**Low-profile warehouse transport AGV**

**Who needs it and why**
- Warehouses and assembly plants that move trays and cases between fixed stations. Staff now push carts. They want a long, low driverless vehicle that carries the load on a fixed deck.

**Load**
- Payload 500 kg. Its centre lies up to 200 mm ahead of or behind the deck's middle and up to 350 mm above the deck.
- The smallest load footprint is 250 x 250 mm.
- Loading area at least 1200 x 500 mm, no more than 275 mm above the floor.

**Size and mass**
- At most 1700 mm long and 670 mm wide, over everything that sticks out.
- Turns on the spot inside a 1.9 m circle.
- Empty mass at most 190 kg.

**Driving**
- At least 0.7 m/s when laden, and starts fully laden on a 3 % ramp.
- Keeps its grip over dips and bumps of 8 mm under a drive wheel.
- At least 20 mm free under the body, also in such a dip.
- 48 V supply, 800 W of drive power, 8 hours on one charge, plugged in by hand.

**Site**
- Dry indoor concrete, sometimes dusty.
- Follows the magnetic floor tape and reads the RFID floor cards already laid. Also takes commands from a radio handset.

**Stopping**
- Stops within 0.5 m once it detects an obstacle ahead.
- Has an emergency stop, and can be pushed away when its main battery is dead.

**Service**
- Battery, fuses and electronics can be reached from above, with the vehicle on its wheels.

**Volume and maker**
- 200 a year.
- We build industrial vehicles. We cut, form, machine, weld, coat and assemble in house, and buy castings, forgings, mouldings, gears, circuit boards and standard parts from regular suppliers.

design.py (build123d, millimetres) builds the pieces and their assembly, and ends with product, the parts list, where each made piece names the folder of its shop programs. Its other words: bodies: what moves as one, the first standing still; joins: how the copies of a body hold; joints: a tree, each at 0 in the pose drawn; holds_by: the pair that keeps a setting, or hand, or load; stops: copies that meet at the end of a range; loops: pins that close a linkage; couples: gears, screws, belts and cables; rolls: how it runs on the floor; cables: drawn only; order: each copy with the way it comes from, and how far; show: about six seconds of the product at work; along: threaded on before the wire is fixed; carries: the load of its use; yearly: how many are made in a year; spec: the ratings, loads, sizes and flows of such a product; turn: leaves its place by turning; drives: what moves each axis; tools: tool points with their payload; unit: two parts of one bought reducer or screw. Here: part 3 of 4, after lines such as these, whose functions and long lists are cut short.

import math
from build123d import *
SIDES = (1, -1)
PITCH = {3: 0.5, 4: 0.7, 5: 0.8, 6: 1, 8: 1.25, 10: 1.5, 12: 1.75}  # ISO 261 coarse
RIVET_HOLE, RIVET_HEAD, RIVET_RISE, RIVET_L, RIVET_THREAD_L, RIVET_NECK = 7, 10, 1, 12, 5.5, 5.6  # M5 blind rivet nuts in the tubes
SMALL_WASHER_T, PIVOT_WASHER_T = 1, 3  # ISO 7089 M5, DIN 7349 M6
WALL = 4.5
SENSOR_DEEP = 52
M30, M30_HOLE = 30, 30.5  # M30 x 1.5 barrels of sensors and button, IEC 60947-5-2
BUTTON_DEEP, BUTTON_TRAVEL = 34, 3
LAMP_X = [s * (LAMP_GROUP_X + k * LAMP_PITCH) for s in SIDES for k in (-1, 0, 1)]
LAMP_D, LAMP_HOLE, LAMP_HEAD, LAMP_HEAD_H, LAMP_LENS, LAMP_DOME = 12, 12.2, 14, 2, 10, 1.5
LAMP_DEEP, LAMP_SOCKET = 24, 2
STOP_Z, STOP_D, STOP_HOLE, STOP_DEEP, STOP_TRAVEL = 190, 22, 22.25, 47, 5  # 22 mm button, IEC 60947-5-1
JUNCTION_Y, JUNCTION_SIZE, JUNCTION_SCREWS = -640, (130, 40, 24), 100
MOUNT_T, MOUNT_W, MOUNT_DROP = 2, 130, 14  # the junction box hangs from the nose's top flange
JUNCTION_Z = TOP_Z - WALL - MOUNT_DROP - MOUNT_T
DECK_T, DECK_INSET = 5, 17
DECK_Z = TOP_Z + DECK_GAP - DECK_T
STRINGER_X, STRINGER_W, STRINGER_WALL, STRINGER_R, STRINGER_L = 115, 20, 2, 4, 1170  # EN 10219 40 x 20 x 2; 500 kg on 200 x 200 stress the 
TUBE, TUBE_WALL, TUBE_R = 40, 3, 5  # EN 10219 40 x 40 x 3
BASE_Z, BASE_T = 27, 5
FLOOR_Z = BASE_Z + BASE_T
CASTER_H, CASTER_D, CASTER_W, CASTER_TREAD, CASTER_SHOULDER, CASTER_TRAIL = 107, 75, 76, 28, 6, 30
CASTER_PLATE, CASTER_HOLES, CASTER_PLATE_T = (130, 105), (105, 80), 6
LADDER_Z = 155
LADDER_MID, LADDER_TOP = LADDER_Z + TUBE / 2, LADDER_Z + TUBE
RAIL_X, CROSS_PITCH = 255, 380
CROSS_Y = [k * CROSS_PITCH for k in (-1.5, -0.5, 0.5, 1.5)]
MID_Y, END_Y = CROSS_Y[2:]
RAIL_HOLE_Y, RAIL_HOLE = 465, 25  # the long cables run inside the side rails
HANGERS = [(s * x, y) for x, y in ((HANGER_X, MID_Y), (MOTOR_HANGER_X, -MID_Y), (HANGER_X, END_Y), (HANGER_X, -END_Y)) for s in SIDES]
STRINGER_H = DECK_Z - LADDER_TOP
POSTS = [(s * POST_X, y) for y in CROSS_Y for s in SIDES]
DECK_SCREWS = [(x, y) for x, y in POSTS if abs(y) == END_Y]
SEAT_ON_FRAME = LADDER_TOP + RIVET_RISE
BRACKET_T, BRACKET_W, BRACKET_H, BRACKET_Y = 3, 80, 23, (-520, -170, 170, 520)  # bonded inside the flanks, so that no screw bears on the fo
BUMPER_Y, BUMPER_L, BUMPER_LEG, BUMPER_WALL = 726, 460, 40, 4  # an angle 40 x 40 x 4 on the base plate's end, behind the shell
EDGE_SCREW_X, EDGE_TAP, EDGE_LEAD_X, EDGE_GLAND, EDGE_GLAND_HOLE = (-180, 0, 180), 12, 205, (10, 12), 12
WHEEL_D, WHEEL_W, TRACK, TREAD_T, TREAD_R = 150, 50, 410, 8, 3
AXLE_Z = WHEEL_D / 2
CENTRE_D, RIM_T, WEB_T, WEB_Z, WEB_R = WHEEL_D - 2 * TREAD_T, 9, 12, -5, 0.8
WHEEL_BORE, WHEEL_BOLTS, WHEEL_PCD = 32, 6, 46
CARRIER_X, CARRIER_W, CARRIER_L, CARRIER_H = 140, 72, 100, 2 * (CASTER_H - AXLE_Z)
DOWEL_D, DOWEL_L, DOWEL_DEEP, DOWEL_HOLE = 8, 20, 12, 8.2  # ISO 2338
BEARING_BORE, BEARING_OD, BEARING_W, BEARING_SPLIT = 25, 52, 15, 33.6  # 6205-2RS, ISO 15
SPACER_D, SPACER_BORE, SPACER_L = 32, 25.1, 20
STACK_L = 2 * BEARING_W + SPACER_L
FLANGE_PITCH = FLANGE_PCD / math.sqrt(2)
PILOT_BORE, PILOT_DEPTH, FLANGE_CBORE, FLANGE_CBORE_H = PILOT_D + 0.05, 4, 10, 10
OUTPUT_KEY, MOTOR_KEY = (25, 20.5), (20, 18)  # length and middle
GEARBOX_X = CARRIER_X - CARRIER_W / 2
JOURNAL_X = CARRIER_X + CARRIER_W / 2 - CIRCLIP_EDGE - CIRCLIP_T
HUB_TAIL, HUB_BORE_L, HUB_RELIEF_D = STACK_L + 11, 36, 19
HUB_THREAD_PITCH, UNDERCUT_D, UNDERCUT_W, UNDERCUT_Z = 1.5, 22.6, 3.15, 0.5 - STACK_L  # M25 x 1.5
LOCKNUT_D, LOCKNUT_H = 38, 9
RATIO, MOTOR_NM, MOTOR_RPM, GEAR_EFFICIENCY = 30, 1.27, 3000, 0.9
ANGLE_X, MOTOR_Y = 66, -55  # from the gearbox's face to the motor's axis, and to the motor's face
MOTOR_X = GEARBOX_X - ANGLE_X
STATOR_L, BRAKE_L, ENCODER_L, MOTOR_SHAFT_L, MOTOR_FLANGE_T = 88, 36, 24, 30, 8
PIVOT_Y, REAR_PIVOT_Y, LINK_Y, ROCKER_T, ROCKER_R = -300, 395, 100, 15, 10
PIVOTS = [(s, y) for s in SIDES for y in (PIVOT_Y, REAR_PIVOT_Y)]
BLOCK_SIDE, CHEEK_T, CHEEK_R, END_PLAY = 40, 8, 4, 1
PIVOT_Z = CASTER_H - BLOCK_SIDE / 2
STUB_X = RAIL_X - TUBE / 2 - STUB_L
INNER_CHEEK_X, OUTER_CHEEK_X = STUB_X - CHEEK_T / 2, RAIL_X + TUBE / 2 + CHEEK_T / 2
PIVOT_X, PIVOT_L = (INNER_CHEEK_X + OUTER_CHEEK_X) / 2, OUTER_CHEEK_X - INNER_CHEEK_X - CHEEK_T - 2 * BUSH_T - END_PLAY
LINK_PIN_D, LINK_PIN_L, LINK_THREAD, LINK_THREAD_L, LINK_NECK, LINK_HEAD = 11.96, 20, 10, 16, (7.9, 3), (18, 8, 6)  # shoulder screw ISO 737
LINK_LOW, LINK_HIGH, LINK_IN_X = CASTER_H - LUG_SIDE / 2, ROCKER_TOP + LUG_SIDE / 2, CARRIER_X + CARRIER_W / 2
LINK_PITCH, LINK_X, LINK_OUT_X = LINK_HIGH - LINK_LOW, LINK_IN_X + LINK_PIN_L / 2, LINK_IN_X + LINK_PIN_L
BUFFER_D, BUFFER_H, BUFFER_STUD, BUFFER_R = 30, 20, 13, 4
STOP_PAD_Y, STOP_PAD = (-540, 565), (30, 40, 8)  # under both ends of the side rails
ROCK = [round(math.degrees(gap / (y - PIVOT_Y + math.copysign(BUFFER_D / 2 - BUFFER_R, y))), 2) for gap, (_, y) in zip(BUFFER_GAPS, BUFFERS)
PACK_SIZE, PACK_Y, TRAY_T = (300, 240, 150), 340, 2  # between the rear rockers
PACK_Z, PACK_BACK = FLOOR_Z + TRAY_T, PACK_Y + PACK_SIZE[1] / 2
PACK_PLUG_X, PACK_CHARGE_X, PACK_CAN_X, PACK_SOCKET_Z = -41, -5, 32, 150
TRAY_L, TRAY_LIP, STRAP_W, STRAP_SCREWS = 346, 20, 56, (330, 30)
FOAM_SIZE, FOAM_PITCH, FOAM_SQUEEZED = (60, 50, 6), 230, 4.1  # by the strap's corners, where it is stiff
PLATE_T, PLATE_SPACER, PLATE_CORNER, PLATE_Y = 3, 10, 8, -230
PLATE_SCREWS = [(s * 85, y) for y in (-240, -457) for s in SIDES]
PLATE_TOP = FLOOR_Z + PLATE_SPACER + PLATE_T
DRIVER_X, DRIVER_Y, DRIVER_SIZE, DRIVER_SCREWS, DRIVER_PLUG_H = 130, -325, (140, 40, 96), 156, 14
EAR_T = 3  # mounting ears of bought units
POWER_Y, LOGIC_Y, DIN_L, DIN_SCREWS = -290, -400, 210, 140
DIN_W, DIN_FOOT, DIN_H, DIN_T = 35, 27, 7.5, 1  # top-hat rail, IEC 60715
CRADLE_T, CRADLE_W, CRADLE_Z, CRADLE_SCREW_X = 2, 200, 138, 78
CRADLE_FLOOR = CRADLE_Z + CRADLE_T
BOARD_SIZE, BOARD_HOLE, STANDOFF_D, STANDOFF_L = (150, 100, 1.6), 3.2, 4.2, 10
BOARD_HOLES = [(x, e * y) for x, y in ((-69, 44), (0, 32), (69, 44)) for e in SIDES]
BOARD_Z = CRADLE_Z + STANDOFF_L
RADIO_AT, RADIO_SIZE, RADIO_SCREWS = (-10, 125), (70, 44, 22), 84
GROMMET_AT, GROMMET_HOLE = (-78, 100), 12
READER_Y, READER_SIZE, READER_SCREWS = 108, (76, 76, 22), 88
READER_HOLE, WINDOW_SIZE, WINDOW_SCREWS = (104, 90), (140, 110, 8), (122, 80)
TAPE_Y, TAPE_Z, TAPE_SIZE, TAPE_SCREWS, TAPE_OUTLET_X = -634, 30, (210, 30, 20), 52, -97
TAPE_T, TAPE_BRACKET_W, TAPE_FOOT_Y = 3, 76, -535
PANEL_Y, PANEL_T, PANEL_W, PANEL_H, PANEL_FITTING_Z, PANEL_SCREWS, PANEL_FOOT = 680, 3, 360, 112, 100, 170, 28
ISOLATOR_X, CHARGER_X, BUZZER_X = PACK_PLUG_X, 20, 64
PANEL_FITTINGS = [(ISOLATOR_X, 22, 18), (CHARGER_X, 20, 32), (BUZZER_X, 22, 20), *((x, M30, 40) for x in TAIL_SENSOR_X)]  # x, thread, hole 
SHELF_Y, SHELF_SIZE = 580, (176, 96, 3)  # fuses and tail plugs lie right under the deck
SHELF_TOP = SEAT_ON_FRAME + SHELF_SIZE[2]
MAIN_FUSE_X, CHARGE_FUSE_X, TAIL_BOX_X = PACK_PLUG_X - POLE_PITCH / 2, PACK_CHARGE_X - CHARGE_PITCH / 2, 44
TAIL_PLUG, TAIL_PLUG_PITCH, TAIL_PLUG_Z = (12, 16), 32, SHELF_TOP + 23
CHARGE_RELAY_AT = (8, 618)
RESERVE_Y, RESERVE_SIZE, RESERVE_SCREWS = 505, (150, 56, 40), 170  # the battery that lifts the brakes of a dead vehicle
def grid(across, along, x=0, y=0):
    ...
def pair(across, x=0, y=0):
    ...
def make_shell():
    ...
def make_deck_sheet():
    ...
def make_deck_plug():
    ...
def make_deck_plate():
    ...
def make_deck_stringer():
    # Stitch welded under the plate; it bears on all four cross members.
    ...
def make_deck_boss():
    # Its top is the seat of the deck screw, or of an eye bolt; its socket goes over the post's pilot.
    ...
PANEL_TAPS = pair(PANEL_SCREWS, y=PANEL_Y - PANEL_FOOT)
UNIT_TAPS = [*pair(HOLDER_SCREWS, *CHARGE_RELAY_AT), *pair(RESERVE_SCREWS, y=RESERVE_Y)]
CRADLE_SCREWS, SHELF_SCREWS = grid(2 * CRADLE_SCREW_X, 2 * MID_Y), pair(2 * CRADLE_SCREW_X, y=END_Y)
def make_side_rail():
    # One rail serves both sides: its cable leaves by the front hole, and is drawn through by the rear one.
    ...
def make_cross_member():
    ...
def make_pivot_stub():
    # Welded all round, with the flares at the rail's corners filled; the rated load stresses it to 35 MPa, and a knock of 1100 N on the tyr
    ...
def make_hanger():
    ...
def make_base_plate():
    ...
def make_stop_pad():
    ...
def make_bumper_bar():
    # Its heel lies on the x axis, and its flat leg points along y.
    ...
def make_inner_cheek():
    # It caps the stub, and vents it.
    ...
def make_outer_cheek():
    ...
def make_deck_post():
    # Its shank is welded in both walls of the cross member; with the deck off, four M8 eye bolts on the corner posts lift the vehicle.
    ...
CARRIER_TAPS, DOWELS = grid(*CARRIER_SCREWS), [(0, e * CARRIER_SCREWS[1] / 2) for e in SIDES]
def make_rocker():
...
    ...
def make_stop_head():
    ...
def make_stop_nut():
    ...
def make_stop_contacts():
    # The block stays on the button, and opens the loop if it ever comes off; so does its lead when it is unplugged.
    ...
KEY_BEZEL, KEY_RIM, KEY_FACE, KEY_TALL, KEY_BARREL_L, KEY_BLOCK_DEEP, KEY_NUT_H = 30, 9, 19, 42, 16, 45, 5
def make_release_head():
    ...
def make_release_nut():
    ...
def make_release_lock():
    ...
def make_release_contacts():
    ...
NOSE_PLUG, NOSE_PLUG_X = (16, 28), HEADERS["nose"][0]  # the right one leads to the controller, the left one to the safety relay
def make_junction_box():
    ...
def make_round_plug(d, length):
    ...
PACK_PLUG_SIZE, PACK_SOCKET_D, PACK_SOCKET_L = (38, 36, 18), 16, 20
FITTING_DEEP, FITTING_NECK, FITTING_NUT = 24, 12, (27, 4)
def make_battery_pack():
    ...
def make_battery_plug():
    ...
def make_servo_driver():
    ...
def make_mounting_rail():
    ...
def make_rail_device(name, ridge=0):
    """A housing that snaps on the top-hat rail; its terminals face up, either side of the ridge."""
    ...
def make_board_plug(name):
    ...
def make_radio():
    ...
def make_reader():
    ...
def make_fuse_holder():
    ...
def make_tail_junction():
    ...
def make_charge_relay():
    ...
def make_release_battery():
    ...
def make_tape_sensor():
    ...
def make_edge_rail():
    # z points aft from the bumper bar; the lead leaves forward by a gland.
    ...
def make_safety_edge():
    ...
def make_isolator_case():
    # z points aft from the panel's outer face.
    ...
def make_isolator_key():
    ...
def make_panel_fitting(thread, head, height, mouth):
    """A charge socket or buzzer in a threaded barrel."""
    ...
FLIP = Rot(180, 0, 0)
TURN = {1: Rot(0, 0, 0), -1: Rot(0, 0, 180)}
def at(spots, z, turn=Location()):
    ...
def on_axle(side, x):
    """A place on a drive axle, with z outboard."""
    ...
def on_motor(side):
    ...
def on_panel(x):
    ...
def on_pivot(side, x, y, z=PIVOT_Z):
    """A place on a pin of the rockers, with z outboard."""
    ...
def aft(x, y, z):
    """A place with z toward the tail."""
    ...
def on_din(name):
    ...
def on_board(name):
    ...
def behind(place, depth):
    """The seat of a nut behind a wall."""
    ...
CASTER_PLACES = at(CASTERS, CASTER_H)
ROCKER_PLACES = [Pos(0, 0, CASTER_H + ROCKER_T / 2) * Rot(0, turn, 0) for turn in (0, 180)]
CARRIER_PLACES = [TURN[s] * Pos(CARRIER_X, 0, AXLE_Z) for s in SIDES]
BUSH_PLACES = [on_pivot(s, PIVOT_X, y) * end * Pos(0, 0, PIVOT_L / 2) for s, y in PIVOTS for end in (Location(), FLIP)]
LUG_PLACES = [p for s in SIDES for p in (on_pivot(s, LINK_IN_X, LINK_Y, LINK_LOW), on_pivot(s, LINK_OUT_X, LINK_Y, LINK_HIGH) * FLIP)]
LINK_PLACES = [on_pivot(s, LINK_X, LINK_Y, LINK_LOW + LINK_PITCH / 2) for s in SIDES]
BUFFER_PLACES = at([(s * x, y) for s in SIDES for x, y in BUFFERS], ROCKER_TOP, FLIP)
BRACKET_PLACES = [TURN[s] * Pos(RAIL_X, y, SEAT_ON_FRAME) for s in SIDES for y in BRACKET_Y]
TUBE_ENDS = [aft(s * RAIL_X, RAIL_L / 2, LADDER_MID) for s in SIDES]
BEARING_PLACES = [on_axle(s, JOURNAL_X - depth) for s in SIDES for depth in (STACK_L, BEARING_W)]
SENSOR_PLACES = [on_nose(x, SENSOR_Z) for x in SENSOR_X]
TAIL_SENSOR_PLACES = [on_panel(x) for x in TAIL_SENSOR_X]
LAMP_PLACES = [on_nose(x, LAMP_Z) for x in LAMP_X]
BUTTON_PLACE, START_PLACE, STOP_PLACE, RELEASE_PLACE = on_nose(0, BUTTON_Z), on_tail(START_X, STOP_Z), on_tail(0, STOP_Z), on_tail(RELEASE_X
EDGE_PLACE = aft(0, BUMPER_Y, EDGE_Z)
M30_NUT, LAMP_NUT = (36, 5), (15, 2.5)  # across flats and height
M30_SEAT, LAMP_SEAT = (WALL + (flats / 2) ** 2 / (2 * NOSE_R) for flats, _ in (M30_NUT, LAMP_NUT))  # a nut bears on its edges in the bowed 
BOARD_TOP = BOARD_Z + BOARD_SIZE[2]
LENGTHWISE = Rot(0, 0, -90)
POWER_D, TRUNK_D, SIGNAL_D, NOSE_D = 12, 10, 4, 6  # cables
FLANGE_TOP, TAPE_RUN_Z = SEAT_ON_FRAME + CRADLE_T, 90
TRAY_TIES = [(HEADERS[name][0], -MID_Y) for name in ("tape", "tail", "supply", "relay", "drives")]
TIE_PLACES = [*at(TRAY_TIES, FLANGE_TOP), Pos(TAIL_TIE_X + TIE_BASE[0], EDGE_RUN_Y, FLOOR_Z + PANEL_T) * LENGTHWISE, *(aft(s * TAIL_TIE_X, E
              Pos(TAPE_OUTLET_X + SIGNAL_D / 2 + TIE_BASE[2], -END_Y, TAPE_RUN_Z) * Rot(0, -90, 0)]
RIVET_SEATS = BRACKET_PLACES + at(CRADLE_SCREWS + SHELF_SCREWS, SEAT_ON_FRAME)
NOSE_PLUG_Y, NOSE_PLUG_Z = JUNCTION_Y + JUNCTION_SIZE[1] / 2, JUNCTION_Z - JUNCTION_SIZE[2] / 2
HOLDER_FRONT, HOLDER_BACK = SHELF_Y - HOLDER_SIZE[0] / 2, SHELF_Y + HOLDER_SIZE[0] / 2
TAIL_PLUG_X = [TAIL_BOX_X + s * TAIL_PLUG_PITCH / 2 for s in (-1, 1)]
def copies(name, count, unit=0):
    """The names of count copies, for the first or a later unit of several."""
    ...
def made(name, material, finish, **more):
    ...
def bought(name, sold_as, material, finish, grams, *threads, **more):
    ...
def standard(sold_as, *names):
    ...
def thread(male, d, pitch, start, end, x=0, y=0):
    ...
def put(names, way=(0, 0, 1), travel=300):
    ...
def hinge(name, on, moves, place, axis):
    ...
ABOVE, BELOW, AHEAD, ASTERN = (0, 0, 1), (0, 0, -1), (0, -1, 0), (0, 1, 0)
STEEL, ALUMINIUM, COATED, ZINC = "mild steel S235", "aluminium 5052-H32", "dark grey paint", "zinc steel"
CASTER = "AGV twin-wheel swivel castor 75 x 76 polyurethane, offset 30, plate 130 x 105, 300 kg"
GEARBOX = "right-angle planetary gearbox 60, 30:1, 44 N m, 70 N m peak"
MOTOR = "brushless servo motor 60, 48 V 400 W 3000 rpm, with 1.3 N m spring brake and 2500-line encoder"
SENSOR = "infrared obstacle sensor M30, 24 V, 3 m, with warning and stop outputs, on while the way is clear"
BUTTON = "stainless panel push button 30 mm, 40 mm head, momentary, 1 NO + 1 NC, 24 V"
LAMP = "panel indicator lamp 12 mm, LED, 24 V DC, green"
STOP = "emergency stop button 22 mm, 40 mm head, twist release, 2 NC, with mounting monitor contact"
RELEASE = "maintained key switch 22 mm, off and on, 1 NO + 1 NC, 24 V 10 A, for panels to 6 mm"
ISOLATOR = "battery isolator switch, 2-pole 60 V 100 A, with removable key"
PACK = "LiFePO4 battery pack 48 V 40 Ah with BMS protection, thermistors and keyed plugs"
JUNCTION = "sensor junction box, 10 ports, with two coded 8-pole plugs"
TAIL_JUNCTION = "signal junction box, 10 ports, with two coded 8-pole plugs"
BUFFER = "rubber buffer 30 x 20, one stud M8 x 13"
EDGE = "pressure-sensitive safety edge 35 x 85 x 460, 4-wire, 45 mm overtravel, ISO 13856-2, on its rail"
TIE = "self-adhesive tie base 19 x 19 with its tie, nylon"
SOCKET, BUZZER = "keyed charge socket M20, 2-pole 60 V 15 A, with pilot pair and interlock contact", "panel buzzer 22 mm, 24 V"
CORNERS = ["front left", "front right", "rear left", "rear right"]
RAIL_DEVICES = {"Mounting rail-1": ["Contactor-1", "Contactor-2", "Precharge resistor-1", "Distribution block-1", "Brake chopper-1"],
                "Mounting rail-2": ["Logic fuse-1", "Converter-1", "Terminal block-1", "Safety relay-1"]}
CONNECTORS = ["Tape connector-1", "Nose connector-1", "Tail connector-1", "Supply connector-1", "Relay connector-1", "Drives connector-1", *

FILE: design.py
RIVET_TUBES = [*(f"Side rail-{n}" for n in (1, 2) for _ in BRACKET_Y), *(f"Cross member-{CROSS_Y.index(y) + 1}" for _, y in CRADLE_SCREWS + SHELF_SCREWS)]
RIVET_NUTS = copies("Rivet nut", len(RIVET_TUBES))
TIES = ["Nose tie-1", *copies("Signal tie", len(TIE_PLACES))]
TIE_SEATS = [*["Controller tray-1"] * (len(TRAY_TIES) + 1), "Rear panel-1", "Cross member-4", "Cross member-4", f"Hanger-{len(HANGERS)}"]
PIVOT_RAILS = [f"Side rail-{SIDES.index(side) + 1}" for side, _ in PIVOTS]
WHEEL_NM = round(MOTOR_NM * RATIO * GEAR_EFFICIENCY)
PAYLOAD_KG = 500


def drive_bodies(k, hand):
    n = k + 1
    return {
        f"{hand} rocker": [f"Rocker-{n}", f"Pivot block-{2 * k + 1}", *copies("Pivot bush", 2, 2 * k), *copies("Buffer plate", 3, k)[:2], *copies("Buffer", 3, k)[:2],
                           f"Link lug-{2 * k + 1}", f"Link screw-{2 * k + 1}", f"Caster plate-{n}", *copies("Caster screw", 4, k),
                           f"Carrier-{n}", *copies("Carrier dowel", 2, k), *copies("Carrier screw", 4, k), f"Circlip-{n}", f"Outer spacer-{n}", *copies("Bearing outer ring", 2, k),
                           f"Gearbox case-{n}", f"Motor stator-{n}", f"Motor brake-{n}", f"Motor encoder-{n}", *copies("Gearbox screw", 4, k), *copies("Motor screw", 4, k)],
        f"{hand} rear rocker": [f"Rear rocker-{n}", f"Pivot block-{2 * n}", *copies("Pivot bush", 2, 2 * k + 1), f"Buffer plate-{3 * n}", f"Buffer-{3 * n}",
                                f"Link lug-{2 * n}", f"Link screw-{2 * n}", f"Caster plate-{n + 2}", *copies("Caster screw", 4, k + 2)],
        f"{hand} link": [f"Rocker link-{n}", *copies("Link bush", 2, k)],
        f"{hand} wheel": [f"Hub shaft-{n}", f"Inner spacer-{n}", f"Locknut-{n}", f"Wheel centre-{n}", f"Tyre-{n}", f"Gearbox output-{n}", f"Output key-{n}", *copies("Bearing inner ring", 2, k), *copies("Wheel screw", WHEEL_BOLTS, k)],
        f"{hand} rotor": [f"Motor rotor-{n}", f"Motor key-{n}", f"Gearbox input-{n}"],
    }


def drive_joints(side, hand):
    return [
        {**hinge(f"{hand} suspension", "frame", f"{hand} rocker", (side * PIVOT_X, PIVOT_Y, PIVOT_Z), (1, 0, 0)), "range": ROCK},
        hinge(f"{hand} rear suspension", "frame", f"{hand} rear rocker", (side * PIVOT_X, REAR_PIVOT_Y, PIVOT_Z), (1, 0, 0)),
        hinge(f"{hand} equaliser", f"{hand} rocker", f"{hand} link", (side * LINK_X, LINK_Y, LINK_LOW), (1, 0, 0)),
        hinge(f"{hand} drive", f"{hand} rocker", f"{hand} wheel", (side * TRACK / 2, 0, AXLE_Z), (1, 0, 0)),
        hinge(f"{hand} motor", f"{hand} rocker", f"{hand} rotor", (side * MOTOR_X, MOTOR_Y, AXLE_Z), (0, side, 0)),
    ]


def drive_joins(k):
    n = k + 1
    return [
        *[[name, plate, "weld"] for piece in ("Pivot block", "Link lug") for name, plate in zip(copies(piece, 2, k), (f"Rocker-{n}", f"Rear rocker-{n}"))],
        *[[name, f"Pivot block-{p + 1}", "press"] for p in (2 * k, 2 * k + 1) for name in copies("Pivot bush", 2, p)],
        *[[name, f"Rocker link-{n}", "press"] for name in copies("Link bush", 2, k)],
        *[[name, f"Carrier-{n}", "press"] for name in copies("Carrier dowel", 2, k)],
        *[[name, f"Hub shaft-{n}", "press"] for name in copies("Bearing inner ring", 2, k)],
        [f"Output key-{n}", f"Gearbox output-{n}", "press"],
        [f"Motor key-{n}", f"Motor rotor-{n}", "press"],
        [f"Circlip-{n}", f"Carrier-{n}", "snap"],
        [f"Tyre-{n}", f"Wheel centre-{n}", "overmould"],
    ]


def rocker_steps(plate, p, side, lug_from, buffers):
    """A rocker is welded and bushed aside, and hung on the pin of pivot p."""
    out, inward = (side, 0, 0), (-side, 0, 0)
    return [
        {"group": f"rocker arm {p}", "steps": [
            {"put": [plate]},
            put(f"Pivot block-{p}", BELOW, 40),
            put(f"Link lug-{p}", lug_from, 40),
            put(f"Pivot bush-{2 * p - 1}", out, 40),
            put(f"Pivot bush-{2 * p}", inward, 40),
            *[put([f"Buffer plate-{b}", f"Buffer-{b}"], ABOVE, 40) for b in buffers],
        ]},
        put(f"@rocker arm {p}", BELOW, 180),
        put(f"Pivot pin-{p}", out, 200),
        put(f"Pivot washer-{p}", inward, 40),
        put(f"Pivot screw-{p}", inward, 40),
    ]


def drive_steps(k, side, hand):
    n, out, inward = k + 1, (side, 0, 0), (-side, 0, 0)
    inner, outer = ([f"Bearing outer ring-{2 * k + b}", f"Bearing inner ring-{2 * k + b}"] for b in (1, 2))
    return [
        *rocker_steps(f"Rocker-{n}", 2 * k + 1, side, BELOW, (3 * k + 1, 3 * k + 2)),
        *rocker_steps(f"Rear rocker-{n}", 2 * n, side, ABOVE, (3 * n,)),
        {"group": f"{hand} gearbox", "steps": [{"put": [f"Gearbox case-{n}", f"Gearbox output-{n}", f"Gearbox input-{n}"]}, put(f"Output key-{n}", (0, 0, -side), 60)]},
        {"group": f"{hand} road wheel", "steps": [{"put": [f"Wheel centre-{n}"]}, put(f"Tyre-{n}", out, 80)]},
        {"group": f"{hand} drive unit", "steps": [
            {"put": [f"Carrier-{n}"]},
            put(copies("Carrier dowel", 2, k), ABOVE, 40),
            put(inner, out, 70),
            put([f"Inner spacer-{n}", f"Outer spacer-{n}"], out, 70),
            put(outer, out, 70),
            put(f"Circlip-{n}", out, 30),
            put(f"Hub shaft-{n}", out, 100),
            put(f"Locknut-{n}", inward, 40),
            put(f"@{hand} gearbox", inward, 70),
            put(copies("Gearbox screw", 4, k), out, 120),
            put(f"@{hand} road wheel", out, 70),
            put(copies("Wheel screw", WHEEL_BOLTS, k), out, 60),
        ]},
        {"put": [f"@{hand} drive unit"], "path": [[0, 0, DOWEL_DEEP - DOWEL_L - 1], [side * 320, 0, 0]]},
        put(copies("Carrier screw", 4, k), ABOVE, 150),
        {"group": f"{hand} bushed link", "steps": [{"put": [f"Rocker link-{n}"]}, put(copies("Link bush", 2, k), out, 30)]},
        put(f"@{hand} bushed link", ABOVE, 150),
        put(f"Link screw-{2 * k + 1}", out, 60),
        put(f"Link screw-{2 * n}", inward, 60),
        {"group": f"{hand} servo", "steps": [{"put": [f"Motor stator-{n}", f"Motor rotor-{n}", f"Motor brake-{n}", f"Motor encoder-{n}"]}, put(f"Motor key-{n}", (1, 0, 0), 60)]},
        {"put": [f"@{hand} servo"], "path": [[0, -200, 0], [0, 0, 300]]},
        {"put": copies("Motor screw", 4, k), "path": [[0, -200, 0], [0, 0, 300]]},
    ]


def from_inside(name, way):
    """It comes up inside the shell, and then goes on against way."""
    return {"put": [name], "path": [list(Vector(way) * 70), [0, 0, -250]]}


def fitting_steps(front, nut, place):
    """A fitting goes in from outside the shell, its nut from inside."""
    normal = Plane(place).z_dir
    return [put(front, normal, 80), from_inside(nut, -normal)]


if __name__ == "__main__":
    shell, deck_sheet, deck_plate, deck_boss = make_shell(), make_deck_sheet(), make_deck_plate(), make_deck_boss()
    deck_stringer, deck_plug, deck_screw = make_deck_stringer(), make_deck_plug(), make_deck_screw()
    side_rail, cross_member, pivot_stub, hanger = make_side_rail(), make_cross_member(), make_pivot_stub(), make_hanger()
    stop_pad, deck_post, shell_bracket = make_stop_pad(), make_deck_post(), make_shell_bracket()
    inner_cheek, outer_cheek, rocker, pivot_block, pivot_pin = make_inner_cheek(), make_outer_cheek(), make_rocker(), make_pivot_block(), make_pivot_pin()
    rear_rocker, link_lug, rocker_link, link_bush, link_screw = make_rear_rocker(), make_link_lug(), make_rocker_link(), make_link_bush(), make_link_screw()
    carrier, hub_shaft, inner_spacer, wheel_centre, tyre = make_carrier(), make_hub_shaft(), make_inner_spacer(), make_wheel_centre(), make_tyre()
    caster_plate, caster_fork, caster_wheel = make_caster_plate(), make_caster_fork(), make_caster_wheel()
    gear_case, gear_output, gear_input = make_gearbox_case(), make_gearbox_output(), make_gearbox_input()
    output_key, motor_key = make_key(OUTPUT_KEY[0]), make_key(MOTOR_KEY[0])
    stator, rotor, brake, encoder = make_motor_stator(), make_motor_rotor(), make_motor_brake(), make_motor_encoder()
    inner_ring, outer_ring = make_ring(BEARING_BORE, BEARING_SPLIT, BEARING_W), make_ring(BEARING_SPLIT + 0.1, BEARING_OD, BEARING_W)
    bush, circlip, locknut, dowel = make_bush(), make_circlip(), make_locknut(), make_dowel()
    buffer_plate, buffer_rubber = make_buffer_plate(), make_buffer_rubber()
    sensor, sensor_lens, m30_nut = make_sensor_housing(), make_sensor_lens(), make_hex_nut(M30, *M30_NUT)
    button_bezel, button_cap = make_button_bezel(), make_button_cap()
    lamp, lamp_lens, lamp_nut = make_lamp_bezel(), make_lamp_lens(), make_hex_nut(LAMP_D, *LAMP_NUT)
    driver, mounting_rail, contactor, bus_plug = make_servo_driver(), make_mounting_rail(), make_rail_device("K1", 10), make_board_plug("reader")
    tube_plug, rail_grommet = make_tube_plug(), make_grommet(RAIL_HOLE, 19, TUBE_WALL)
    pivot_washer, small_washer = make_ring(6.4, 17, PIVOT_WASHER_T), make_ring(5.3, 10, SMALL_WASHER_T)
    plate_spacer, outer_spacer = make_ring(5.3, 10, PLATE_SPACER), make_outer_spacer()
    standoff, clinch_nut, rivet_nut = make_ring(3, STANDOFF_D, STANDOFF_L), make_clinch_nut(), make_rivet_nut()
    strap_pad, signal_tie, fuse_holder = make_strap_pad(), make_cable_tie(SIGNAL_D), make_fuse_holder()
    pack_socket, nose_plug, tail_plug = make_round_plug(PACK_SOCKET_D, PACK_SOCKET_L), make_round_plug(*NOSE_PLUG), make_round_plug(*TAIL_PLUG)
    cap = {size: make_cap_screw(*size) for size in ((3, 6), (4, 6), (4, 8), (4, 10), (4, 12), (5, 8), (5, 10), (5, 14), (5, 16), (5, 20), (5, 70), (6, 20), (8, 14), (8, 30))}
    button = {size: make_button_screw(*size) for size in ((4, 8), (6, 16))}

    assembly = Compound(children=[
        Location() * shell,  # Shell-1
        Pos(0, 0, DECK_Z + DECK_T) * deck_sheet,  # Deck sheet-1
        Pos(0, 0, DECK_Z) * deck_plate,  # Deck plate-1
        *[p * deck_stringer for p in at(pair(2 * STRINGER_X), DECK_Z - STRINGER_H / 2)],  # Deck stringer
        *[p * deck_boss for p in at(POSTS, DECK_Z)],  # Deck boss
        *[p * deck_screw for p in at(DECK_SCREWS, DECK_Z)],  # Deck screw
        *[p * deck_plug for p in at(DECK_SCREWS, DECK_Z + DECK_T)],  # Deck plug

        Pos(0, 0, BASE_Z) * make_base_plate(),  # Base plate-1
        *[p * hanger for p in at(HANGERS, FLOOR_Z)],  # Hanger
        *[Pos(0, y, LADDER_MID) * cross_member for y in CROSS_Y],  # Cross member
        *[TURN[s] * Pos(RAIL_X, 0, LADDER_MID) * side_rail for s in SIDES],  # Side rail
        *[on_pivot(s, STUB_X, y, LADDER_MID) * pivot_stub for s, y in PIVOTS],  # Pivot stub
        *[Pos(s * INNER_CHEEK_X, y, PIVOT_Z) * Plane.YZ.location * inner_cheek for s, y in PIVOTS],  # Inner cheek
        *[Pos(s * OUTER_CHEEK_X, y, PIVOT_Z) * Plane.YZ.location * outer_cheek for s, y in PIVOTS],  # Outer cheek
        *[Pos(s * RAIL_X, y, LADDER_Z) * stop_pad for s in SIDES for y in STOP_PAD_Y],  # Stop pad
        Pos(0, BUMPER_Y, FLOOR_Z) * TURN[-1] * make_bumper_bar(),  # Bumper bar-1
        *[p * deck_post for p in at(POSTS, LADDER_TOP)],  # Deck post
        *[p * rivet_nut for p in RIVET_SEATS],  # Rivet nut
        *[p * tube_plug for p in TUBE_ENDS],  # Tube plug
        *[Pos(s * (RAIL_X - TUBE / 2), -RAIL_HOLE_Y, LADDER_MID) * Rot(0, -s * 90, 0) * rail_grommet for s in SIDES],  # Rail grommet
        *[p * shell_bracket for p in BRACKET_PLACES],  # Shell bracket
        *[p * Pos(0, 0, BRACKET_T) * small_washer for p in BRACKET_PLACES],  # Bracket washer
        *[p * Pos(0, 0, BRACKET_T + SMALL_WASHER_T) * cap[5, 16] for p in BRACKET_PLACES],  # Bracket screw

        *[p * caster_plate for p in CASTER_PLACES],  # Caster plate
        *[p * caster_fork for p in CASTER_PLACES],  # Caster fork
        *[p * Pos(0, CASTER_TRAIL, CASTER_AXLE_Z) * Rot(0, 90, 0) * caster_wheel for p in CASTER_PLACES],  # Caster wheel
        *[p * q * cap[8, 14] for p in CASTER_PLACES for q in at(grid(*CASTER_HOLES), -CASTER_PLATE_T, FLIP)],  # Caster screw

        *[p * rocker for p in ROCKER_PLACES],  # Rocker
        *[p * rear_rocker for p in ROCKER_PLACES],  # Rear rocker
        *[on_pivot(s, PIVOT_X, y) * pivot_block for s, y in PIVOTS],  # Pivot block
        *[p * bush for p in BUSH_PLACES],  # Pivot bush
        *[on_pivot(s, STUB_X, y) * pivot_pin for s, y in PIVOTS],  # Pivot pin
        *[behind(on_pivot(s, STUB_X, y), CHEEK_T) * pivot_washer for s, y in PIVOTS],  # Pivot washer
        *[behind(on_pivot(s, STUB_X, y), CHEEK_T + PIVOT_WASHER_T) * button[6, 16] for s, y in PIVOTS],  # Pivot screw
        *[p * link_lug for p in LUG_PLACES],  # Link lug
        *[p * rocker_link for p in LINK_PLACES],  # Rocker link
        *[p * q * link_bush for p in LINK_PLACES for q in at(pair(LINK_PITCH), 0)],  # Link bush
        *[p * link_screw for p in LUG_PLACES],  # Link screw
        *[p * buffer_plate for p in BUFFER_PLACES],  # Buffer plate
        *[p * buffer_rubber for p in BUFFER_PLACES],  # Buffer

        *[p * carrier for p in CARRIER_PLACES],  # Carrier
        *[p * q * dowel for p in CARRIER_PLACES for q in at(DOWELS, CARRIER_H / 2 - DOWEL_DEEP)],  # Carrier dowel
        *[p * q * cap[8, 30] for p in CARRIER_PLACES for q in at(CARRIER_TAPS, CARRIER_H / 2 + ROCKER_T)],  # Carrier screw
        *[p * outer_ring for p in BEARING_PLACES],  # Bearing outer ring
        *[p * inner_ring for p in BEARING_PLACES],  # Bearing inner ring
        *[on_axle(s, JOURNAL_X - BEARING_W - SPACER_L) * inner_spacer for s in SIDES],  # Inner spacer
        *[on_axle(s, JOURNAL_X - BEARING_W - SPACER_L) * outer_spacer for s in SIDES],  # Outer spacer
        *[on_axle(s, JOURNAL_X) * circlip for s in SIDES],  # Circlip
        *[on_axle(s, JOURNAL_X) * hub_shaft for s in SIDES],  # Hub shaft
        *[on_axle(s, JOURNAL_X - STACK_L) * FLIP * locknut for s in SIDES],  # Locknut
        *[on_axle(s, TRACK / 2) * wheel_centre for s in SIDES],  # Wheel centre

        *[on_axle(s, TRACK / 2) * tyre for s in SIDES],  # Tyre
        *[on_axle(s, TRACK / 2 + WEB_Z + WEB_T) * p * cap[6, 20] for s in SIDES for p in PolarLocations(WHEEL_PCD / 2, WHEEL_BOLTS)],  # Wheel screw
        *[on_axle(s, GEARBOX_X) * gear_case for s in SIDES],  # Gearbox case
        *[on_axle(s, GEARBOX_X) * gear_output for s in SIDES],  # Gearbox output
        *[on_motor(s) * gear_input for s in SIDES],  # Gearbox input
        *[on_axle(s, GEARBOX_X) * key_seat(OUTPUT_KEY[1]) * output_key for s in SIDES],  # Output key
        *[on_motor(s) * key_seat(MOTOR_KEY[1]) * motor_key for s in SIDES],  # Motor key
        *[on_axle(s, GEARBOX_X + CARRIER_W - FLANGE_CBORE_H) * p * cap[5, 70] for s in SIDES for p in at(grid(FLANGE_PITCH, FLANGE_PITCH), 0)],  # Gearbox screw
        *[on_motor(s) * stator for s in SIDES],  # Motor stator
        *[on_motor(s) * rotor for s in SIDES],  # Motor rotor
        *[on_motor(s) * brake for s in SIDES],  # Motor brake
        *[on_motor(s) * encoder for s in SIDES],  # Motor encoder
        *[on_motor(s) * p * cap[5, 16] for s in SIDES for p in at(grid(FLANGE_PITCH, FLANGE_PITCH), -MOTOR_FLANGE_T, FLIP)],  # Motor screw

        Pos(0, PACK_Y, FLOOR_Z) * make_battery_tray(),  # Battery tray-1
        Pos(0, PACK_Y, PACK_Z) * make_battery_pack(),  # Battery-1
        Pos(0, PACK_Y, PACK_Z) * make_battery_strap(),  # Battery strap-1
        *[p * strap_pad for p in at(pair(FOAM_PITCH, y=PACK_Y), PACK_Z + PACK_SIZE[2] + FOAM_SQUEEZED)],  # Strap pad
        *[p * cap[5, 10] for p in at(grid(*STRAP_SCREWS, y=PACK_Y), PACK_Z + TRAY_T)],  # Strap screw
        Pos(PACK_PLUG_X, PACK_BACK, PACK_SOCKET_Z) * make_battery_plug(),  # Battery plug-1
        *[aft(x, PACK_BACK, PACK_SOCKET_Z) * pack_socket for x in (PACK_CHARGE_X, PACK_CAN_X)],  # Pack connector
        Pos(0, RESERVE_Y, FLOOR_Z) * make_release_battery(),  # Release battery-1
        Pos(*CHARGE_RELAY_AT, FLOOR_Z) * make_charge_relay(),  # Charge relay-1
        *[p * cap[5, 8] for p in at(UNIT_TAPS, FLOOR_Z + EAR_T)],  # Unit screw

        Pos(0, 0, SEAT_ON_FRAME) * make_fuse_shelf(),  # Fuse shelf-1
        *[p * clinch_nut for p in at(SHELF_NUTS, SEAT_ON_FRAME, FLIP)],  # Shelf nut
        *[p * small_washer for p in at(SHELF_SCREWS, SHELF_TOP)],  # Shelf washer
        *[p * cap[5, 16] for p in at(SHELF_SCREWS, SHELF_TOP + SMALL_WASHER_T)],  # Shelf screw
        Pos(MAIN_FUSE_X, SHELF_Y, SHELF_TOP) * LENGTHWISE * fuse_holder,  # Main fuse-1
        Pos(CHARGE_FUSE_X, SHELF_Y, SHELF_TOP) * LENGTHWISE * fuse_holder,  # Charge fuse-1
        Pos(TAIL_BOX_X, SHELF_Y, SHELF_TOP) * LENGTHWISE * make_tail_junction(),  # Tail junction box-1
        *[aft(x, HOLDER_BACK, TAIL_PLUG_Z) * tail_plug for x in TAIL_PLUG_X],  # Tail plug
        *[p * cap[4, 8] for p in at(SHELF_NUTS, SHELF_TOP + EAR_T)],  # Fuse screw

        Pos(0, PANEL_Y, FLOOR_Z) * make_rear_panel(),  # Rear panel-1
        *[p * cap[5, 8] for p in at(PANEL_TAPS, FLOOR_Z + PANEL_T)],  # Panel screw
        on_panel(ISOLATOR_X) * make_isolator_case(),  # Isolator-1
        on_panel(ISOLATOR_X) * make_hex_nut(PANEL_FITTINGS[0][1], *FITTING_NUT),  # Isolator nut-1
        on_panel(ISOLATOR_X) * make_isolator_key(),  # Isolator key-1
        on_panel(CHARGER_X) * make_panel_fitting(PANEL_FITTINGS[1][1], 24, 22, 17),  # Charge socket-1
        behind(on_panel(CHARGER_X), PANEL_T) * make_hex_nut(PANEL_FITTINGS[1][1], *FITTING_NUT),  # Socket nut-1
        on_panel(BUZZER_X) * make_panel_fitting(PANEL_FITTINGS[2][1], 29, 14, 5),  # Buzzer-1
        behind(on_panel(BUZZER_X), PANEL_T) * make_hex_nut(PANEL_FITTINGS[2][1], *FITTING_NUT),  # Buzzer nut-1
        EDGE_PLACE * make_edge_rail(),  # Edge rail-1
        EDGE_PLACE * make_safety_edge(),  # Safety edge-1
        *[behind(EDGE_PLACE * Pos(x, 0), BUMPER_WALL) * cap[5, 14] for x in EDGE_SCREW_X],  # Edge screw

        Pos(0, 0, FLOOR_Z + PLATE_SPACER) * make_electronics_plate(),  # Electronics plate-1
        *[p * plate_spacer for p in at(PLATE_SCREWS, FLOOR_Z)],  # Plate spacer
        *[p * small_washer for p in at(PLATE_SCREWS, PLATE_TOP)],  # Plate washer
        *[p * cap[5, 20] for p in at(PLATE_SCREWS, PLATE_TOP + SMALL_WASHER_T)],  # Plate screw
        *[p * clinch_nut for p in at(PLATE_NUTS, FLOOR_Z + PLATE_SPACER, FLIP)],  # Plate nut
        *[p * driver for p in at(pair(2 * DRIVER_X, y=DRIVER_Y), PLATE_TOP, LENGTHWISE)],  # Servo driver
        *[p * cap[4, 8] for p in at(PLATE_NUTS[:4], PLATE_TOP + EAR_T)],  # Driver screw
        *[Pos(0, y, PLATE_TOP) * mounting_rail for y in (POWER_Y, LOGIC_Y)],  # Mounting rail
        *[p * cap[4, 6] for p in at(PLATE_NUTS[4:], PLATE_TOP + DIN_T)],  # Rail screw
        *[on_din(name) * contactor for name in ("K1", "K2")],  # Contactor
        on_din("precharge") * make_rail_device("precharge", 10),  # Precharge resistor-1
        on_din("block") * make_rail_device("block"),  # Distribution block-1
        on_din("chopper") * make_rail_device("chopper", 24),  # Brake chopper-1
        on_din("fuse") * make_rail_device("fuse", 12),  # Logic fuse-1
        on_din("converter") * make_rail_device("converter", 8),  # Converter-1
        on_din("terminals") * make_rail_device("terminals"),  # Terminal block-1
        on_din("relay") * make_rail_device("relay"),  # Safety relay-1

        Pos(0, 0, CRADLE_Z) * make_controller_tray(),  # Controller tray-1
        *[p * small_washer for p in at(CRADLE_SCREWS, FLANGE_TOP)],  # Tray washer
        *[p * cap[5, 16] for p in at(CRADLE_SCREWS, FLANGE_TOP + SMALL_WASHER_T)],  # Tray screw
        *[p * standoff for p in at(BOARD_HOLES, CRADLE_Z)],  # Standoff
        *[p * clinch_nut for p in at(CRADLE_NUTS, CRADLE_Z, FLIP)],  # Tray nut
        Pos(*GROMMET_AT, CRADLE_FLOOR) * make_grommet(GROMMET_HOLE, 8, CRADLE_T),  # Grommet-1
        Pos(0, 0, BOARD_Z) * make_controller_board(),  # Controller board-1
        *[p * cap[3, 6] for p in at(BOARD_HOLES, BOARD_TOP)],  # Board screw
        on_board("tape") * make_board_plug("tape"),  # Tape connector-1
        on_board("nose") * make_board_plug("nose"),  # Nose connector-1
        on_board("tail") * make_board_plug("tail"),  # Tail connector-1
        on_board("supply") * make_board_plug("supply"),  # Supply connector-1
        on_board("relay") * make_board_plug("relay"),  # Relay connector-1
        on_board("drives") * make_board_plug("drives"),  # Drives connector-1
        *[on_board(name) * bus_plug for name in ("reader", "radio")],  # Board connector
        Pos(0, 0, CRADLE_FLOOR) * make_controller_cover(),  # Controller cover-1
        *[p * cap[4, 8] for p in at(CRADLE_NUTS[:4], CRADLE_FLOOR + CRADLE_T)],  # Cover screw
        Pos(*RADIO_AT, CRADLE_FLOOR) * make_radio(),  # Radio-1
        *[p * cap[4, 8] for p in at(CRADLE_NUTS[4:], CRADLE_FLOOR + EAR_T)],  # Radio screw

        Pos(0, READER_Y, FLOOR_Z) * make_reader_window(),  # Reader window-1
        *[p * cap[5, 14] for p in at(grid(*WINDOW_SCREWS, y=READER_Y), FLOOR_Z + WINDOW_SIZE[2])],  # Window screw
        Pos(0, READER_Y, FLOOR_Z + WINDOW_SIZE[2]) * make_reader(),  # RFID reader-1
        *[p * cap[4, 12] for p in at(pair(READER_SCREWS, y=READER_Y), FLOOR_Z + WINDOW_SIZE[2] + EAR_T)],  # Reader screw
        Pos(0, TAPE_FOOT_Y, FLOOR_Z) * make_tape_bracket(),  # Tape bracket-1
        *[p * cap[5, 8] for p in at(pair(TAPE_SCREWS, y=TAPE_FOOT_Y), FLOOR_Z + TAPE_T)],  # Tape bracket screw
        Pos(0, TAPE_Y, TAPE_Z + TAPE_SIZE[2]) * make_tape_sensor(),  # Tape sensor-1
        *[p * cap[4, 10] for p in at(pair(TAPE_SCREWS, y=TAPE_Y), TAPE_Z + TAPE_SIZE[2] + TAPE_T)],  # Tape sensor screw
        *[p * signal_tie for p in TIE_PLACES],  # Signal tie
        Pos(NOSE_PLUG_X, -MID_Y, FLANGE_TOP) * make_cable_tie(NOSE_D),  # Nose tie-1

        *[p * sensor for p in SENSOR_PLACES + TAIL_SENSOR_PLACES],  # Obstacle sensor
        *[p * sensor_lens for p in SENSOR_PLACES + TAIL_SENSOR_PLACES],  # Sensor lens
        *[behind(p, wall) * m30_nut for places, wall in ((SENSOR_PLACES, M30_SEAT), (TAIL_SENSOR_PLACES, PANEL_T)) for p in places],  # Sensor nut
        *[p * button_bezel for p in (BUTTON_PLACE, START_PLACE)],  # Button bezel
        *[p * button_cap for p in (BUTTON_PLACE, START_PLACE)],  # Button cap
        *[behind(p, wall) * m30_nut for p, wall in ((BUTTON_PLACE, M30_SEAT), (START_PLACE, WALL))],  # Button nut
        *[p * lamp for p in LAMP_PLACES],  # Lamp bezel
        *[p * lamp_lens for p in LAMP_PLACES],  # Lamp lens
        *[behind(p, LAMP_SEAT) * lamp_nut for p in LAMP_PLACES],  # Lamp nut
        STOP_PLACE * make_stop_body(),  # Stop button body-1
        STOP_PLACE * make_stop_head(),  # Stop button head-1
        STOP_PLACE * Pos(0, 0, STOP_PANEL - WALL) * make_stop_nut(),  # Stop button nut-1
        STOP_PLACE * make_stop_contacts(),  # Stop button contacts-1
        RELEASE_PLACE * make_release_head(),  # Release switch head-1
        RELEASE_PLACE * make_release_lock(),  # Release switch lock-1
        behind(RELEASE_PLACE, WALL) * make_release_nut(),  # Release switch nut-1
        RELEASE_PLACE * make_release_contacts(),  # Release switch contacts-1
        Pos(0, JUNCTION_Y, JUNCTION_Z) * make_junction_mount(),  # Junction mount-1
        Pos(0, JUNCTION_Y, JUNCTION_Z) * make_junction_box(),  # Junction box-1
        *[aft(s * NOSE_PLUG_X, NOSE_PLUG_Y, NOSE_PLUG_Z) * nose_plug for s in SIDES],  # Nose plug
        *[p * button[4, 8] for p in at(pair(JUNCTION_SCREWS, y=JUNCTION_Y), JUNCTION_Z + MOUNT_T)],  # Junction screw
    ])

product = {
    "name": "Low-profile transport AGV",
    "yearly": 200,
    "pieces": {
        **made("Shell", "ABS", "#f1eddd paint"),
        **made("Deck sheet", "rubber", "#f2cc0c plastic"),
        **made("Deck plug", "rubber", "#f2cc0c plastic"),
        **made("Deck plate", STEEL, COATED),
        **made("Deck stringer", STEEL, COATED),
        **made("Deck boss", STEEL, COATED),
        **made("Base plate", STEEL, COATED),
        **made("Hanger", STEEL, COATED),
        **made("Cross member", STEEL, COATED),
        **made("Side rail", STEEL, COATED),
        **made("Pivot stub", STEEL, COATED),
        **made("Stop pad", STEEL, COATED),
        **made("Bumper bar", STEEL, COATED),
        **made("Inner cheek", STEEL, COATED),
        **made("Outer cheek", STEEL, COATED),
        **made("Deck post", STEEL, COATED),
        **made("Shell bracket", ALUMINIUM, "aluminium"),
        **made("Junction mount", ALUMINIUM, "aluminium"),
        **made("Rocker", "structural steel S355", COATED),
        **made("Rear rocker", "structural steel S355", COATED),
        **made("Pivot block", STEEL, COATED),
        **made("Link lug", STEEL, COATED),
        **made("Rocker link", STEEL, ZINC),
        **made("Pivot pin", "hardened shaft steel", "chrome"),
        **made("Carrier", "steel C45", ZINC),
        **made("Inner spacer", "steel C45", "blackened steel"),
        **made("Outer spacer", "steel C45", "blackened steel"),
        **made("Hub shaft", "steel C45", "blackened steel", threads=[thread(True, BEARING_BORE, HUB_THREAD_PITCH, -HUB_TAIL, UNDERCUT_Z - UNDERCUT_W)]),
        **made("Wheel centre", "ductile iron", "blackened steel"),
        **made("Tyre", "TPU", "#2b2b2b plastic"),
        **made("Battery tray", STEEL, ZINC),
        **made("Battery strap", STEEL, ZINC),
        **made("Strap pad", "foam", "black foam"),
        **made("Rear panel", STEEL, ZINC),
        **made("Fuse shelf", ALUMINIUM, "aluminium"),
        **made("Electronics plate", ALUMINIUM, "aluminium"),
        **made("Controller tray", ALUMINIUM, "aluminium"),
        **made("Controller cover", ALUMINIUM, "aluminium"),
        **made("Controller board", "FR4", "green plastic"),
        **made("Tape bracket", ALUMINIUM, "aluminium"),
        **made("Reader window", "acetal (POM)", "black plastic"),

        **bought("Caster plate", CASTER, "steel", ZINC, 850),
        **bought("Caster fork", CASTER, "steel", ZINC, 600),
        **bought("Caster wheel", CASTER, "polyurethane on iron", "#d9822b plastic", 850),
        **bought("Gearbox case", GEARBOX, "aluminium", "aluminium", 1350,
                 *[thread(False, 5, PITCH[5], 0, -GEARBOX_FLANGE_T, x, y) for x, y in grid(FLANGE_PITCH, FLANGE_PITCH)],
                 *[{"male": False, "d": 5, "pitch": PITCH[5], "from": [x, MOTOR_Y, z], "to": [x, MOTOR_Y + ADAPTER_T, z]} for x, z in grid(FLANGE_PITCH, FLANGE_PITCH, y=-ANGLE_X)]),
        **bought("Gearbox output", GEARBOX, "steel", "steel", 320),
        **bought("Gearbox input", GEARBOX, "steel", "steel", 130),
        **bought("Motor stator", MOTOR, "aluminium", "black paint", 1000),
        **bought("Motor rotor", MOTOR, "steel", "steel", 400),
        **bought("Motor brake", MOTOR, "steel", "dark grey paint", 400),
        **bought("Motor encoder", MOTOR, "PA6", "red plastic", 100),
        **standard("BEARING 6205", "Bearing outer ring", "Bearing inner ring"),
        **bought("Pivot bush", "flanged sintered bush 16 x 22 x 25, flange 28 x 3", "sintered bronze", "bronze", 35),
        **bought("Link bush", "sintered bronze bush 12 x 16 x 18", "sintered bronze", "bronze", 10.5),
        **bought("Link screw", "shoulder screw 12 x 20, M10, ISO 7379, 12.9", "alloy steel 12.9", "blackened steel", 40, thread(True, LINK_THREAD, PITCH[LINK_THREAD], -LINK_NECK[1], -LINK_THREAD_L)),
        **bought("Circlip", "bore circlip DIN 472 52 x 2, groove 55 x 2.15", "spring steel", "blackened spring steel", 9, flexible=True),
        **bought("Locknut", "self-locking bearing nut GUK M25 x 1.5", "steel", ZINC, 35, thread(False, BEARING_BORE, HUB_THREAD_PITCH, 0, LOCKNUT_H)),
        **bought("Output key", "parallel key DIN6885 A 5 x 5 x 25, steel C45", "steel C45", "bright steel", 4.7),
        **bought("Motor key", "parallel key DIN6885 A 5 x 5 x 20, steel C45", "steel C45", "bright steel", 3.7),
        **bought("Buffer plate", BUFFER, "steel", ZINC, 16, thread(True, 8, PITCH[8], 0, BUFFER_STUD)),
        **bought("Buffer", BUFFER, "rubber", "black rubber", 15),

        **bought("Battery", PACK, "aluminium", "#2a5caa paint", 20000),
        **bought("Battery plug", PACK, "PC", "grey plastic", 60),
        **bought("Pack connector", PACK, "PA6", "black plastic", 15),
        **bought("Main fuse", "MIDI fuse holder with fuse 58 V 40 A", "PA6", "black plastic", 60),
        **bought("Charge fuse", "blade fuse holder with fuse 58 V 15 A", "PA6", "black plastic", 40),
        **bought("Charge relay", "DC power relay 2-pole 60 V 20 A, coil 12 V, with mounting ears", "PA6", "black plastic", 70),
        **bought("Release battery", "NiMH standby battery 24 V 2 Ah, cased, with trickle charger, 2 A fuse and blocking diode", "ABS", "black plastic", 650),
        **bought("Tail junction box", TAIL_JUNCTION, "PA6", "black plastic", 80),
        **bought("Tail plug", TAIL_JUNCTION, "PA6", "black plastic", 6),
        **bought("Isolator", ISOLATOR, "PA6", "black plastic", 210, thread(True, 22, 1.5, 0, FITTING_NECK)),
        **bought("Isolator nut", ISOLATOR, "brass", "nickel", 8, thread(False, 22, 1.5, 0, FITTING_NUT[1])),
        **bought("Isolator key", ISOLATOR, "PA6", "red plastic", 16),
        **bought("Charge socket", SOCKET, "brass", "nickel", 45, thread(True, 20, 1, 0, -FITTING_DEEP)),
        **bought("Socket nut", SOCKET, "brass", "nickel", 9, thread(False, 20, 1, 0, FITTING_NUT[1])),
        **bought("Buzzer", BUZZER, "PA6", "black plastic", 18, thread(True, 22, 1.5, 0, -FITTING_DEEP)),
        **bought("Buzzer nut", BUZZER, "PA6", "black plastic", 2, thread(False, 22, 1.5, 0, FITTING_NUT[1])),
        **bought("Servo driver", "servo driver 48 V 15 A, 30 A peak, CANopen, safe torque off, an inhibit input for each direction and a quick-stop input, keyed plugs", "aluminium", "black paint", 600),
        **bought("Mounting rail", "top-hat DIN rail 35 x 7.5 x 210", "steel", ZINC, 75),
        **bought("Contactor", "DC contactor 2-pole 60 V 50 A, coil 24 V, with mirror contact, for DIN rail", "PA6", "light grey plastic", 480),
        **bought("Distribution block", "distribution terminal block 2-pole 100 A, for DIN rail", "PA6", "blue plastic", 130),
        **bought("Precharge resistor", "power resistor module 2 x 22 ohm 50 W, for DIN rail", "aluminium", "aluminium", 150),
        **bought("Brake chopper", "brake chopper 60 V 100 W with its resistor, for DIN rail", "aluminium", "aluminium", 280),
        **bought("Logic fuse", "fuse holder 10 x 38 with fuse 4 A, for DIN rail", "PA6", "white plastic", 65),
        **bought("Converter", "DC-DC converter 48 V to 24 V 60 W, for DIN rail", "PC", "dark grey plastic", 220),
        **bought("Terminal block", "two-tier terminal block 32 way 20 A, with two diode terminals, for DIN rail", "PA6", "grey plastic", 130),
        **bought("Safety relay", "configurable safety relay 24 V, 20 inputs, 4 off-delayed outputs of 2 A, 4 signal outputs, automatic and monitored manual reset, for DIN rail", "PA6", "yellow plastic", 250),
        **bought("Board connector", "JST XH header with keyed plug, 4-way", "PA6", "white plastic", 1),
        **bought("Supply connector", "JST XH header with keyed plug, 2-way", "PA6", "white plastic", 0.5),
        **bought("Drives connector", "JST XH header with keyed plug, 3-way", "PA6", "white plastic", 0.8),
        **bought("Tape connector", "JST XH header with keyed plug, 5-way", "PA6", "white plastic", 1.3),
        **bought("Relay connector", "JST XH header with keyed plug, 7-way", "PA6", "white plastic", 1.8),
        **bought("Tail connector", "JST XH header with keyed plug, 9-way", "PA6", "white plastic", 2.3),
        **bought("Nose connector", "JST XH header with keyed plug, 8-way", "PA6", "white plastic", 2),
        **bought("Radio", "radio modem 2.4 GHz, RS-485, 24 V 1 W", "ABS", "black plastic", 90),
        **bought("RFID reader", "RFID floor card reader, RS-485, 24 V 2 W", "ABS", "dark grey plastic", 180),
        **bought("Tape sensor", "magnetic tape guide sensor 24 V, 2 to 8 V across 200 mm", "aluminium", "black paint", 260, *[thread(False, 4, PITCH[4], 0, -10, x) for x, _ in pair(TAPE_SCREWS)]),
        **bought("Edge rail", EDGE, "aluminium", "aluminium", 190, *[thread(False, 5, PITCH[5], 0, EDGE_TAP, x) for x in EDGE_SCREW_X]),
        **bought("Safety edge", EDGE, "rubber EPDM", "black rubber", 420),
        **bought("Obstacle sensor", SENSOR, "brass", "#8a857a nickel", 110, thread(True, M30, 1.5, 0, -SENSOR_DEEP)),
        **bought("Sensor lens", SENSOR, "PC", "#5e2024 plastic", 6),
        **bought("Sensor nut", SENSOR, "brass", "nickel", 17, thread(False, M30, 1.5, 0, M30_NUT[1])),
        **bought("Button bezel", BUTTON, "stainless steel 304", "stainless steel", 70, thread(True, M30, 1.5, 0, -BUTTON_DEEP)),
        **bought("Button cap", BUTTON, "stainless steel 304", "stainless steel", 10),
        **bought("Button nut", BUTTON, "brass", "nickel", 17, thread(False, M30, 1.5, 0, M30_NUT[1])),
        **bought("Lamp bezel", LAMP, "brass", "nickel", 12, thread(True, LAMP_D, 1, 0, -LAMP_DEEP)),
        **bought("Lamp lens", LAMP, "PC", "#5fc98d plastic", 0.3),
        **bought("Lamp nut", LAMP, "brass", "nickel", 2, thread(False, LAMP_D, 1, 0, LAMP_NUT[1])),
        **bought("Stop button body", STOP, "PA6", "yellow plastic", 14, thread(True, STOP_D, 1.5, 0, -STOP_BARREL_L)),
        **bought("Stop button head", STOP, "PA6", "red plastic", 14),
        **bought("Stop button nut", STOP, "PA6", "grey plastic", 4, thread(False, STOP_D, 1.5, -STOP_PANEL, -STOP_PANEL - STOP_NUT_H)),
        **bought("Stop button contacts", STOP, "PA6", "grey plastic", 28),
        **bought("Release switch head", RELEASE, "PA6", "black plastic", 12, thread(True, STOP_D, 1.5, -2, -KEY_BARREL_L)),
        **bought("Release switch lock", RELEASE, "zinc", "chrome", 24),
        **bought("Release switch nut", RELEASE, "PA6", "grey plastic", 2.5, thread(False, STOP_D, 1.5, 0, KEY_NUT_H)),
        **bought("Release switch contacts", RELEASE, "PA6", "grey plastic", 31),
        **bought("Junction box", JUNCTION, "PA6", "black plastic", 150, *[thread(False, 4, PITCH[4], 0, -10, x) for x, _ in pair(JUNCTION_SCREWS)]),
        **bought("Nose plug", JUNCTION, "PA6", "black plastic", 14),
        **bought("Tube plug", "ribbed end plug for tube 40 x 40 x 3, with a 14 mm hole", "HDPE", "black plastic", 9),
        **bought("Rail grommet", "rubber grommet for a 25 mm hole, 25 x 19, 3 mm panel", "rubber", "black rubber", 2.5, flexible=True),
        **bought("Signal tie", TIE, "PA6", "white plastic", 1.5),
        **bought("Nose tie", TIE, "PA6", "white plastic", 1.5),
        **bought("Grommet", "rubber grommet for a 12 mm hole, 12 x 8, 2 mm panel", "rubber", "black rubber", 1, flexible=True),

        **standard("ISO4762 M3x6", "Board screw"),
        **standard("ISO4762 M4x6", "Rail screw"),
        **standard("ISO4762 M4x8", "Driver screw", "Cover screw", "Radio screw", "Fuse screw"),
        **standard("ISO4762 M4x10", "Tape sensor screw"),
        **standard("ISO4762 M4x12", "Reader screw"),
        **standard("ISO4762 M5x8", "Unit screw", "Panel screw", "Tape bracket screw"),
        **standard("ISO4762 M5x10", "Strap screw"),
        **standard("ISO4762 M5x14", "Window screw", "Edge screw"),
        **standard("ISO4762 M5x16", "Motor screw", "Bracket screw", "Tray screw", "Shelf screw"),
        **standard("ISO4762 M5x20", "Plate screw"),
        **standard("ISO4762 M5x70", "Gearbox screw"),
        **standard("ISO4762 M6x20", "Wheel screw"),
        **standard("ISO4762 M8x14", "Caster screw"),
        **standard("ISO4762 M8x30", "Carrier screw"),
        **standard("ISO7380 M4x8", "Junction screw"),
        **standard("ISO7380 M6x16", "Pivot screw"),
        **standard("ISO2338 8x20", "Carrier dowel"),
        **standard("ISO7089 M5", "Plate washer", "Tray washer", "Bracket washer", "Shelf washer"),
        **standard("CLINCH M4", "Tray nut", "Plate nut", "Shelf nut"),
        **standard("STANDOFF M3x10", "Standoff"),
        **bought("Deck screw", "flanged button head screw ISO 7380-2 M8 x 35, 10.9", "steel", ZINC, 17, thread(True, 8, PITCH[8], 0, -DECK_SCREW_L)),
        **bought("Pivot washer", "thick washer DIN 7349 M6, 17 x 3", "steel", ZINC, 4.6),
        **bought("Plate spacer", "aluminium round spacer M5 x 10, plain, outside 10", "aluminium", "aluminium", 1.5),

        **bought("Rivet nut", "steel rivet nut M5 x 13 with flat head, for a 7 mm hole and 3 mm wall, as set", "steel", ZINC, 2, thread(False, 5, PITCH[5], RIVET_THREAD_L - RIVET_RISE - RIVET_L, -RIVET_RISE - RIVET_L)),
    },
    "bodies": {
        "frame": ["Base plate-1"],
        **drive_bodies(0, "left"),
        **drive_bodies(1, "right"),
        **{f"{corner} fork": [f"Caster fork-{k + 1}"] for k, corner in enumerate(CORNERS)},
        **{f"{corner} wheel": [f"Caster wheel-{k + 1}"] for k, corner in enumerate(CORNERS)},
        "halt button": ["Button cap-1"],
        "start button": ["Button cap-2"],
        "release key": ["Release switch lock-1"],
        "stop button": ["Stop button head-1"],
        "isolator key": ["Isolator key-1"],
    },
    "joins": [
        # MIG fillet welds
        *[[name, "Base plate-1", "weld"] for name in copies("Hanger", len(HANGERS))],
        *[[name, f"Cross member-{CROSS_Y.index(y) + 1}", "weld"] for name, (_, y) in zip(copies("Hanger", len(HANGERS)), HANGERS)],
        *[[name, rail, "weld"] for name in copies("Cross member", 4) for rail in copies("Side rail", 2)],
        *[[name, rail, "weld"] for piece in ("Pivot stub", "Outer cheek", "Stop pad") for name, rail in zip(copies(piece, len(PIVOTS)), PIVOT_RAILS)],
        *[[name, stub, "weld"] for name, stub in zip(copies("Inner cheek", len(PIVOTS)), copies("Pivot stub", len(PIVOTS)))],
        ["Bumper bar-1", "Base plate-1", "weld"],
        *[[name, f"Cross member-{k // 2 + 1}", "weld"] for k, name in enumerate(copies("Deck post", len(POSTS)))],
        *[[name, "Deck plate-1", "weld"] for name in copies("Deck boss", len(POSTS)) + copies("Deck stringer", 2)],
        ["Deck sheet-1", "Deck plate-1", "glue"],
        *[[name, "Deck sheet-1", "press"] for name in copies("Deck plug", len(DECK_SCREWS))],
        # methacrylate adhesive, with the shell set on a jig
        *[[name, "Shell-1", "glue"] for name in [*copies("Shell bracket", len(BRACKET_PLACES)), "Junction mount-1"]],
        *[[name, tube, "press"] for name, tube in zip(copies("Tube plug", len(TUBE_ENDS)), copies("Side rail", 2))],
        *[[name, "Battery strap-1", "glue"] for name in copies("Strap pad", 2)],
        *[[name, tube, "crimp"] for name, tube in zip(RIVET_NUTS, RIVET_TUBES)],
        *[[name, seat, "glue"] for name, seat in zip(TIES, TIE_SEATS)],
        *[[name, "Electronics plate-1", "press"] for name in copies("Plate nut", len(PLATE_NUTS))],
        *[[name, "Fuse shelf-1", "press"] for name in copies("Shelf nut", len(SHELF_NUTS))],
        *[[name, "Controller tray-1", "press"] for name in copies("Standoff", len(BOARD_HOLES)) + copies("Tray nut", len(CRADLE_NUTS))],
        *[[name, "Controller board-1", "solder"] for name in CONNECTORS],
        *[[name, rail, "snap"] for rail, names in RAIL_DEVICES.items() for name in names],
        *[[lens, bezel, "press"] for lens, bezel in zip(copies("Lamp lens", len(LAMP_X)), copies("Lamp bezel", len(LAMP_X)))],
        *drive_joins(0),
        *drive_joins(1),
    ],
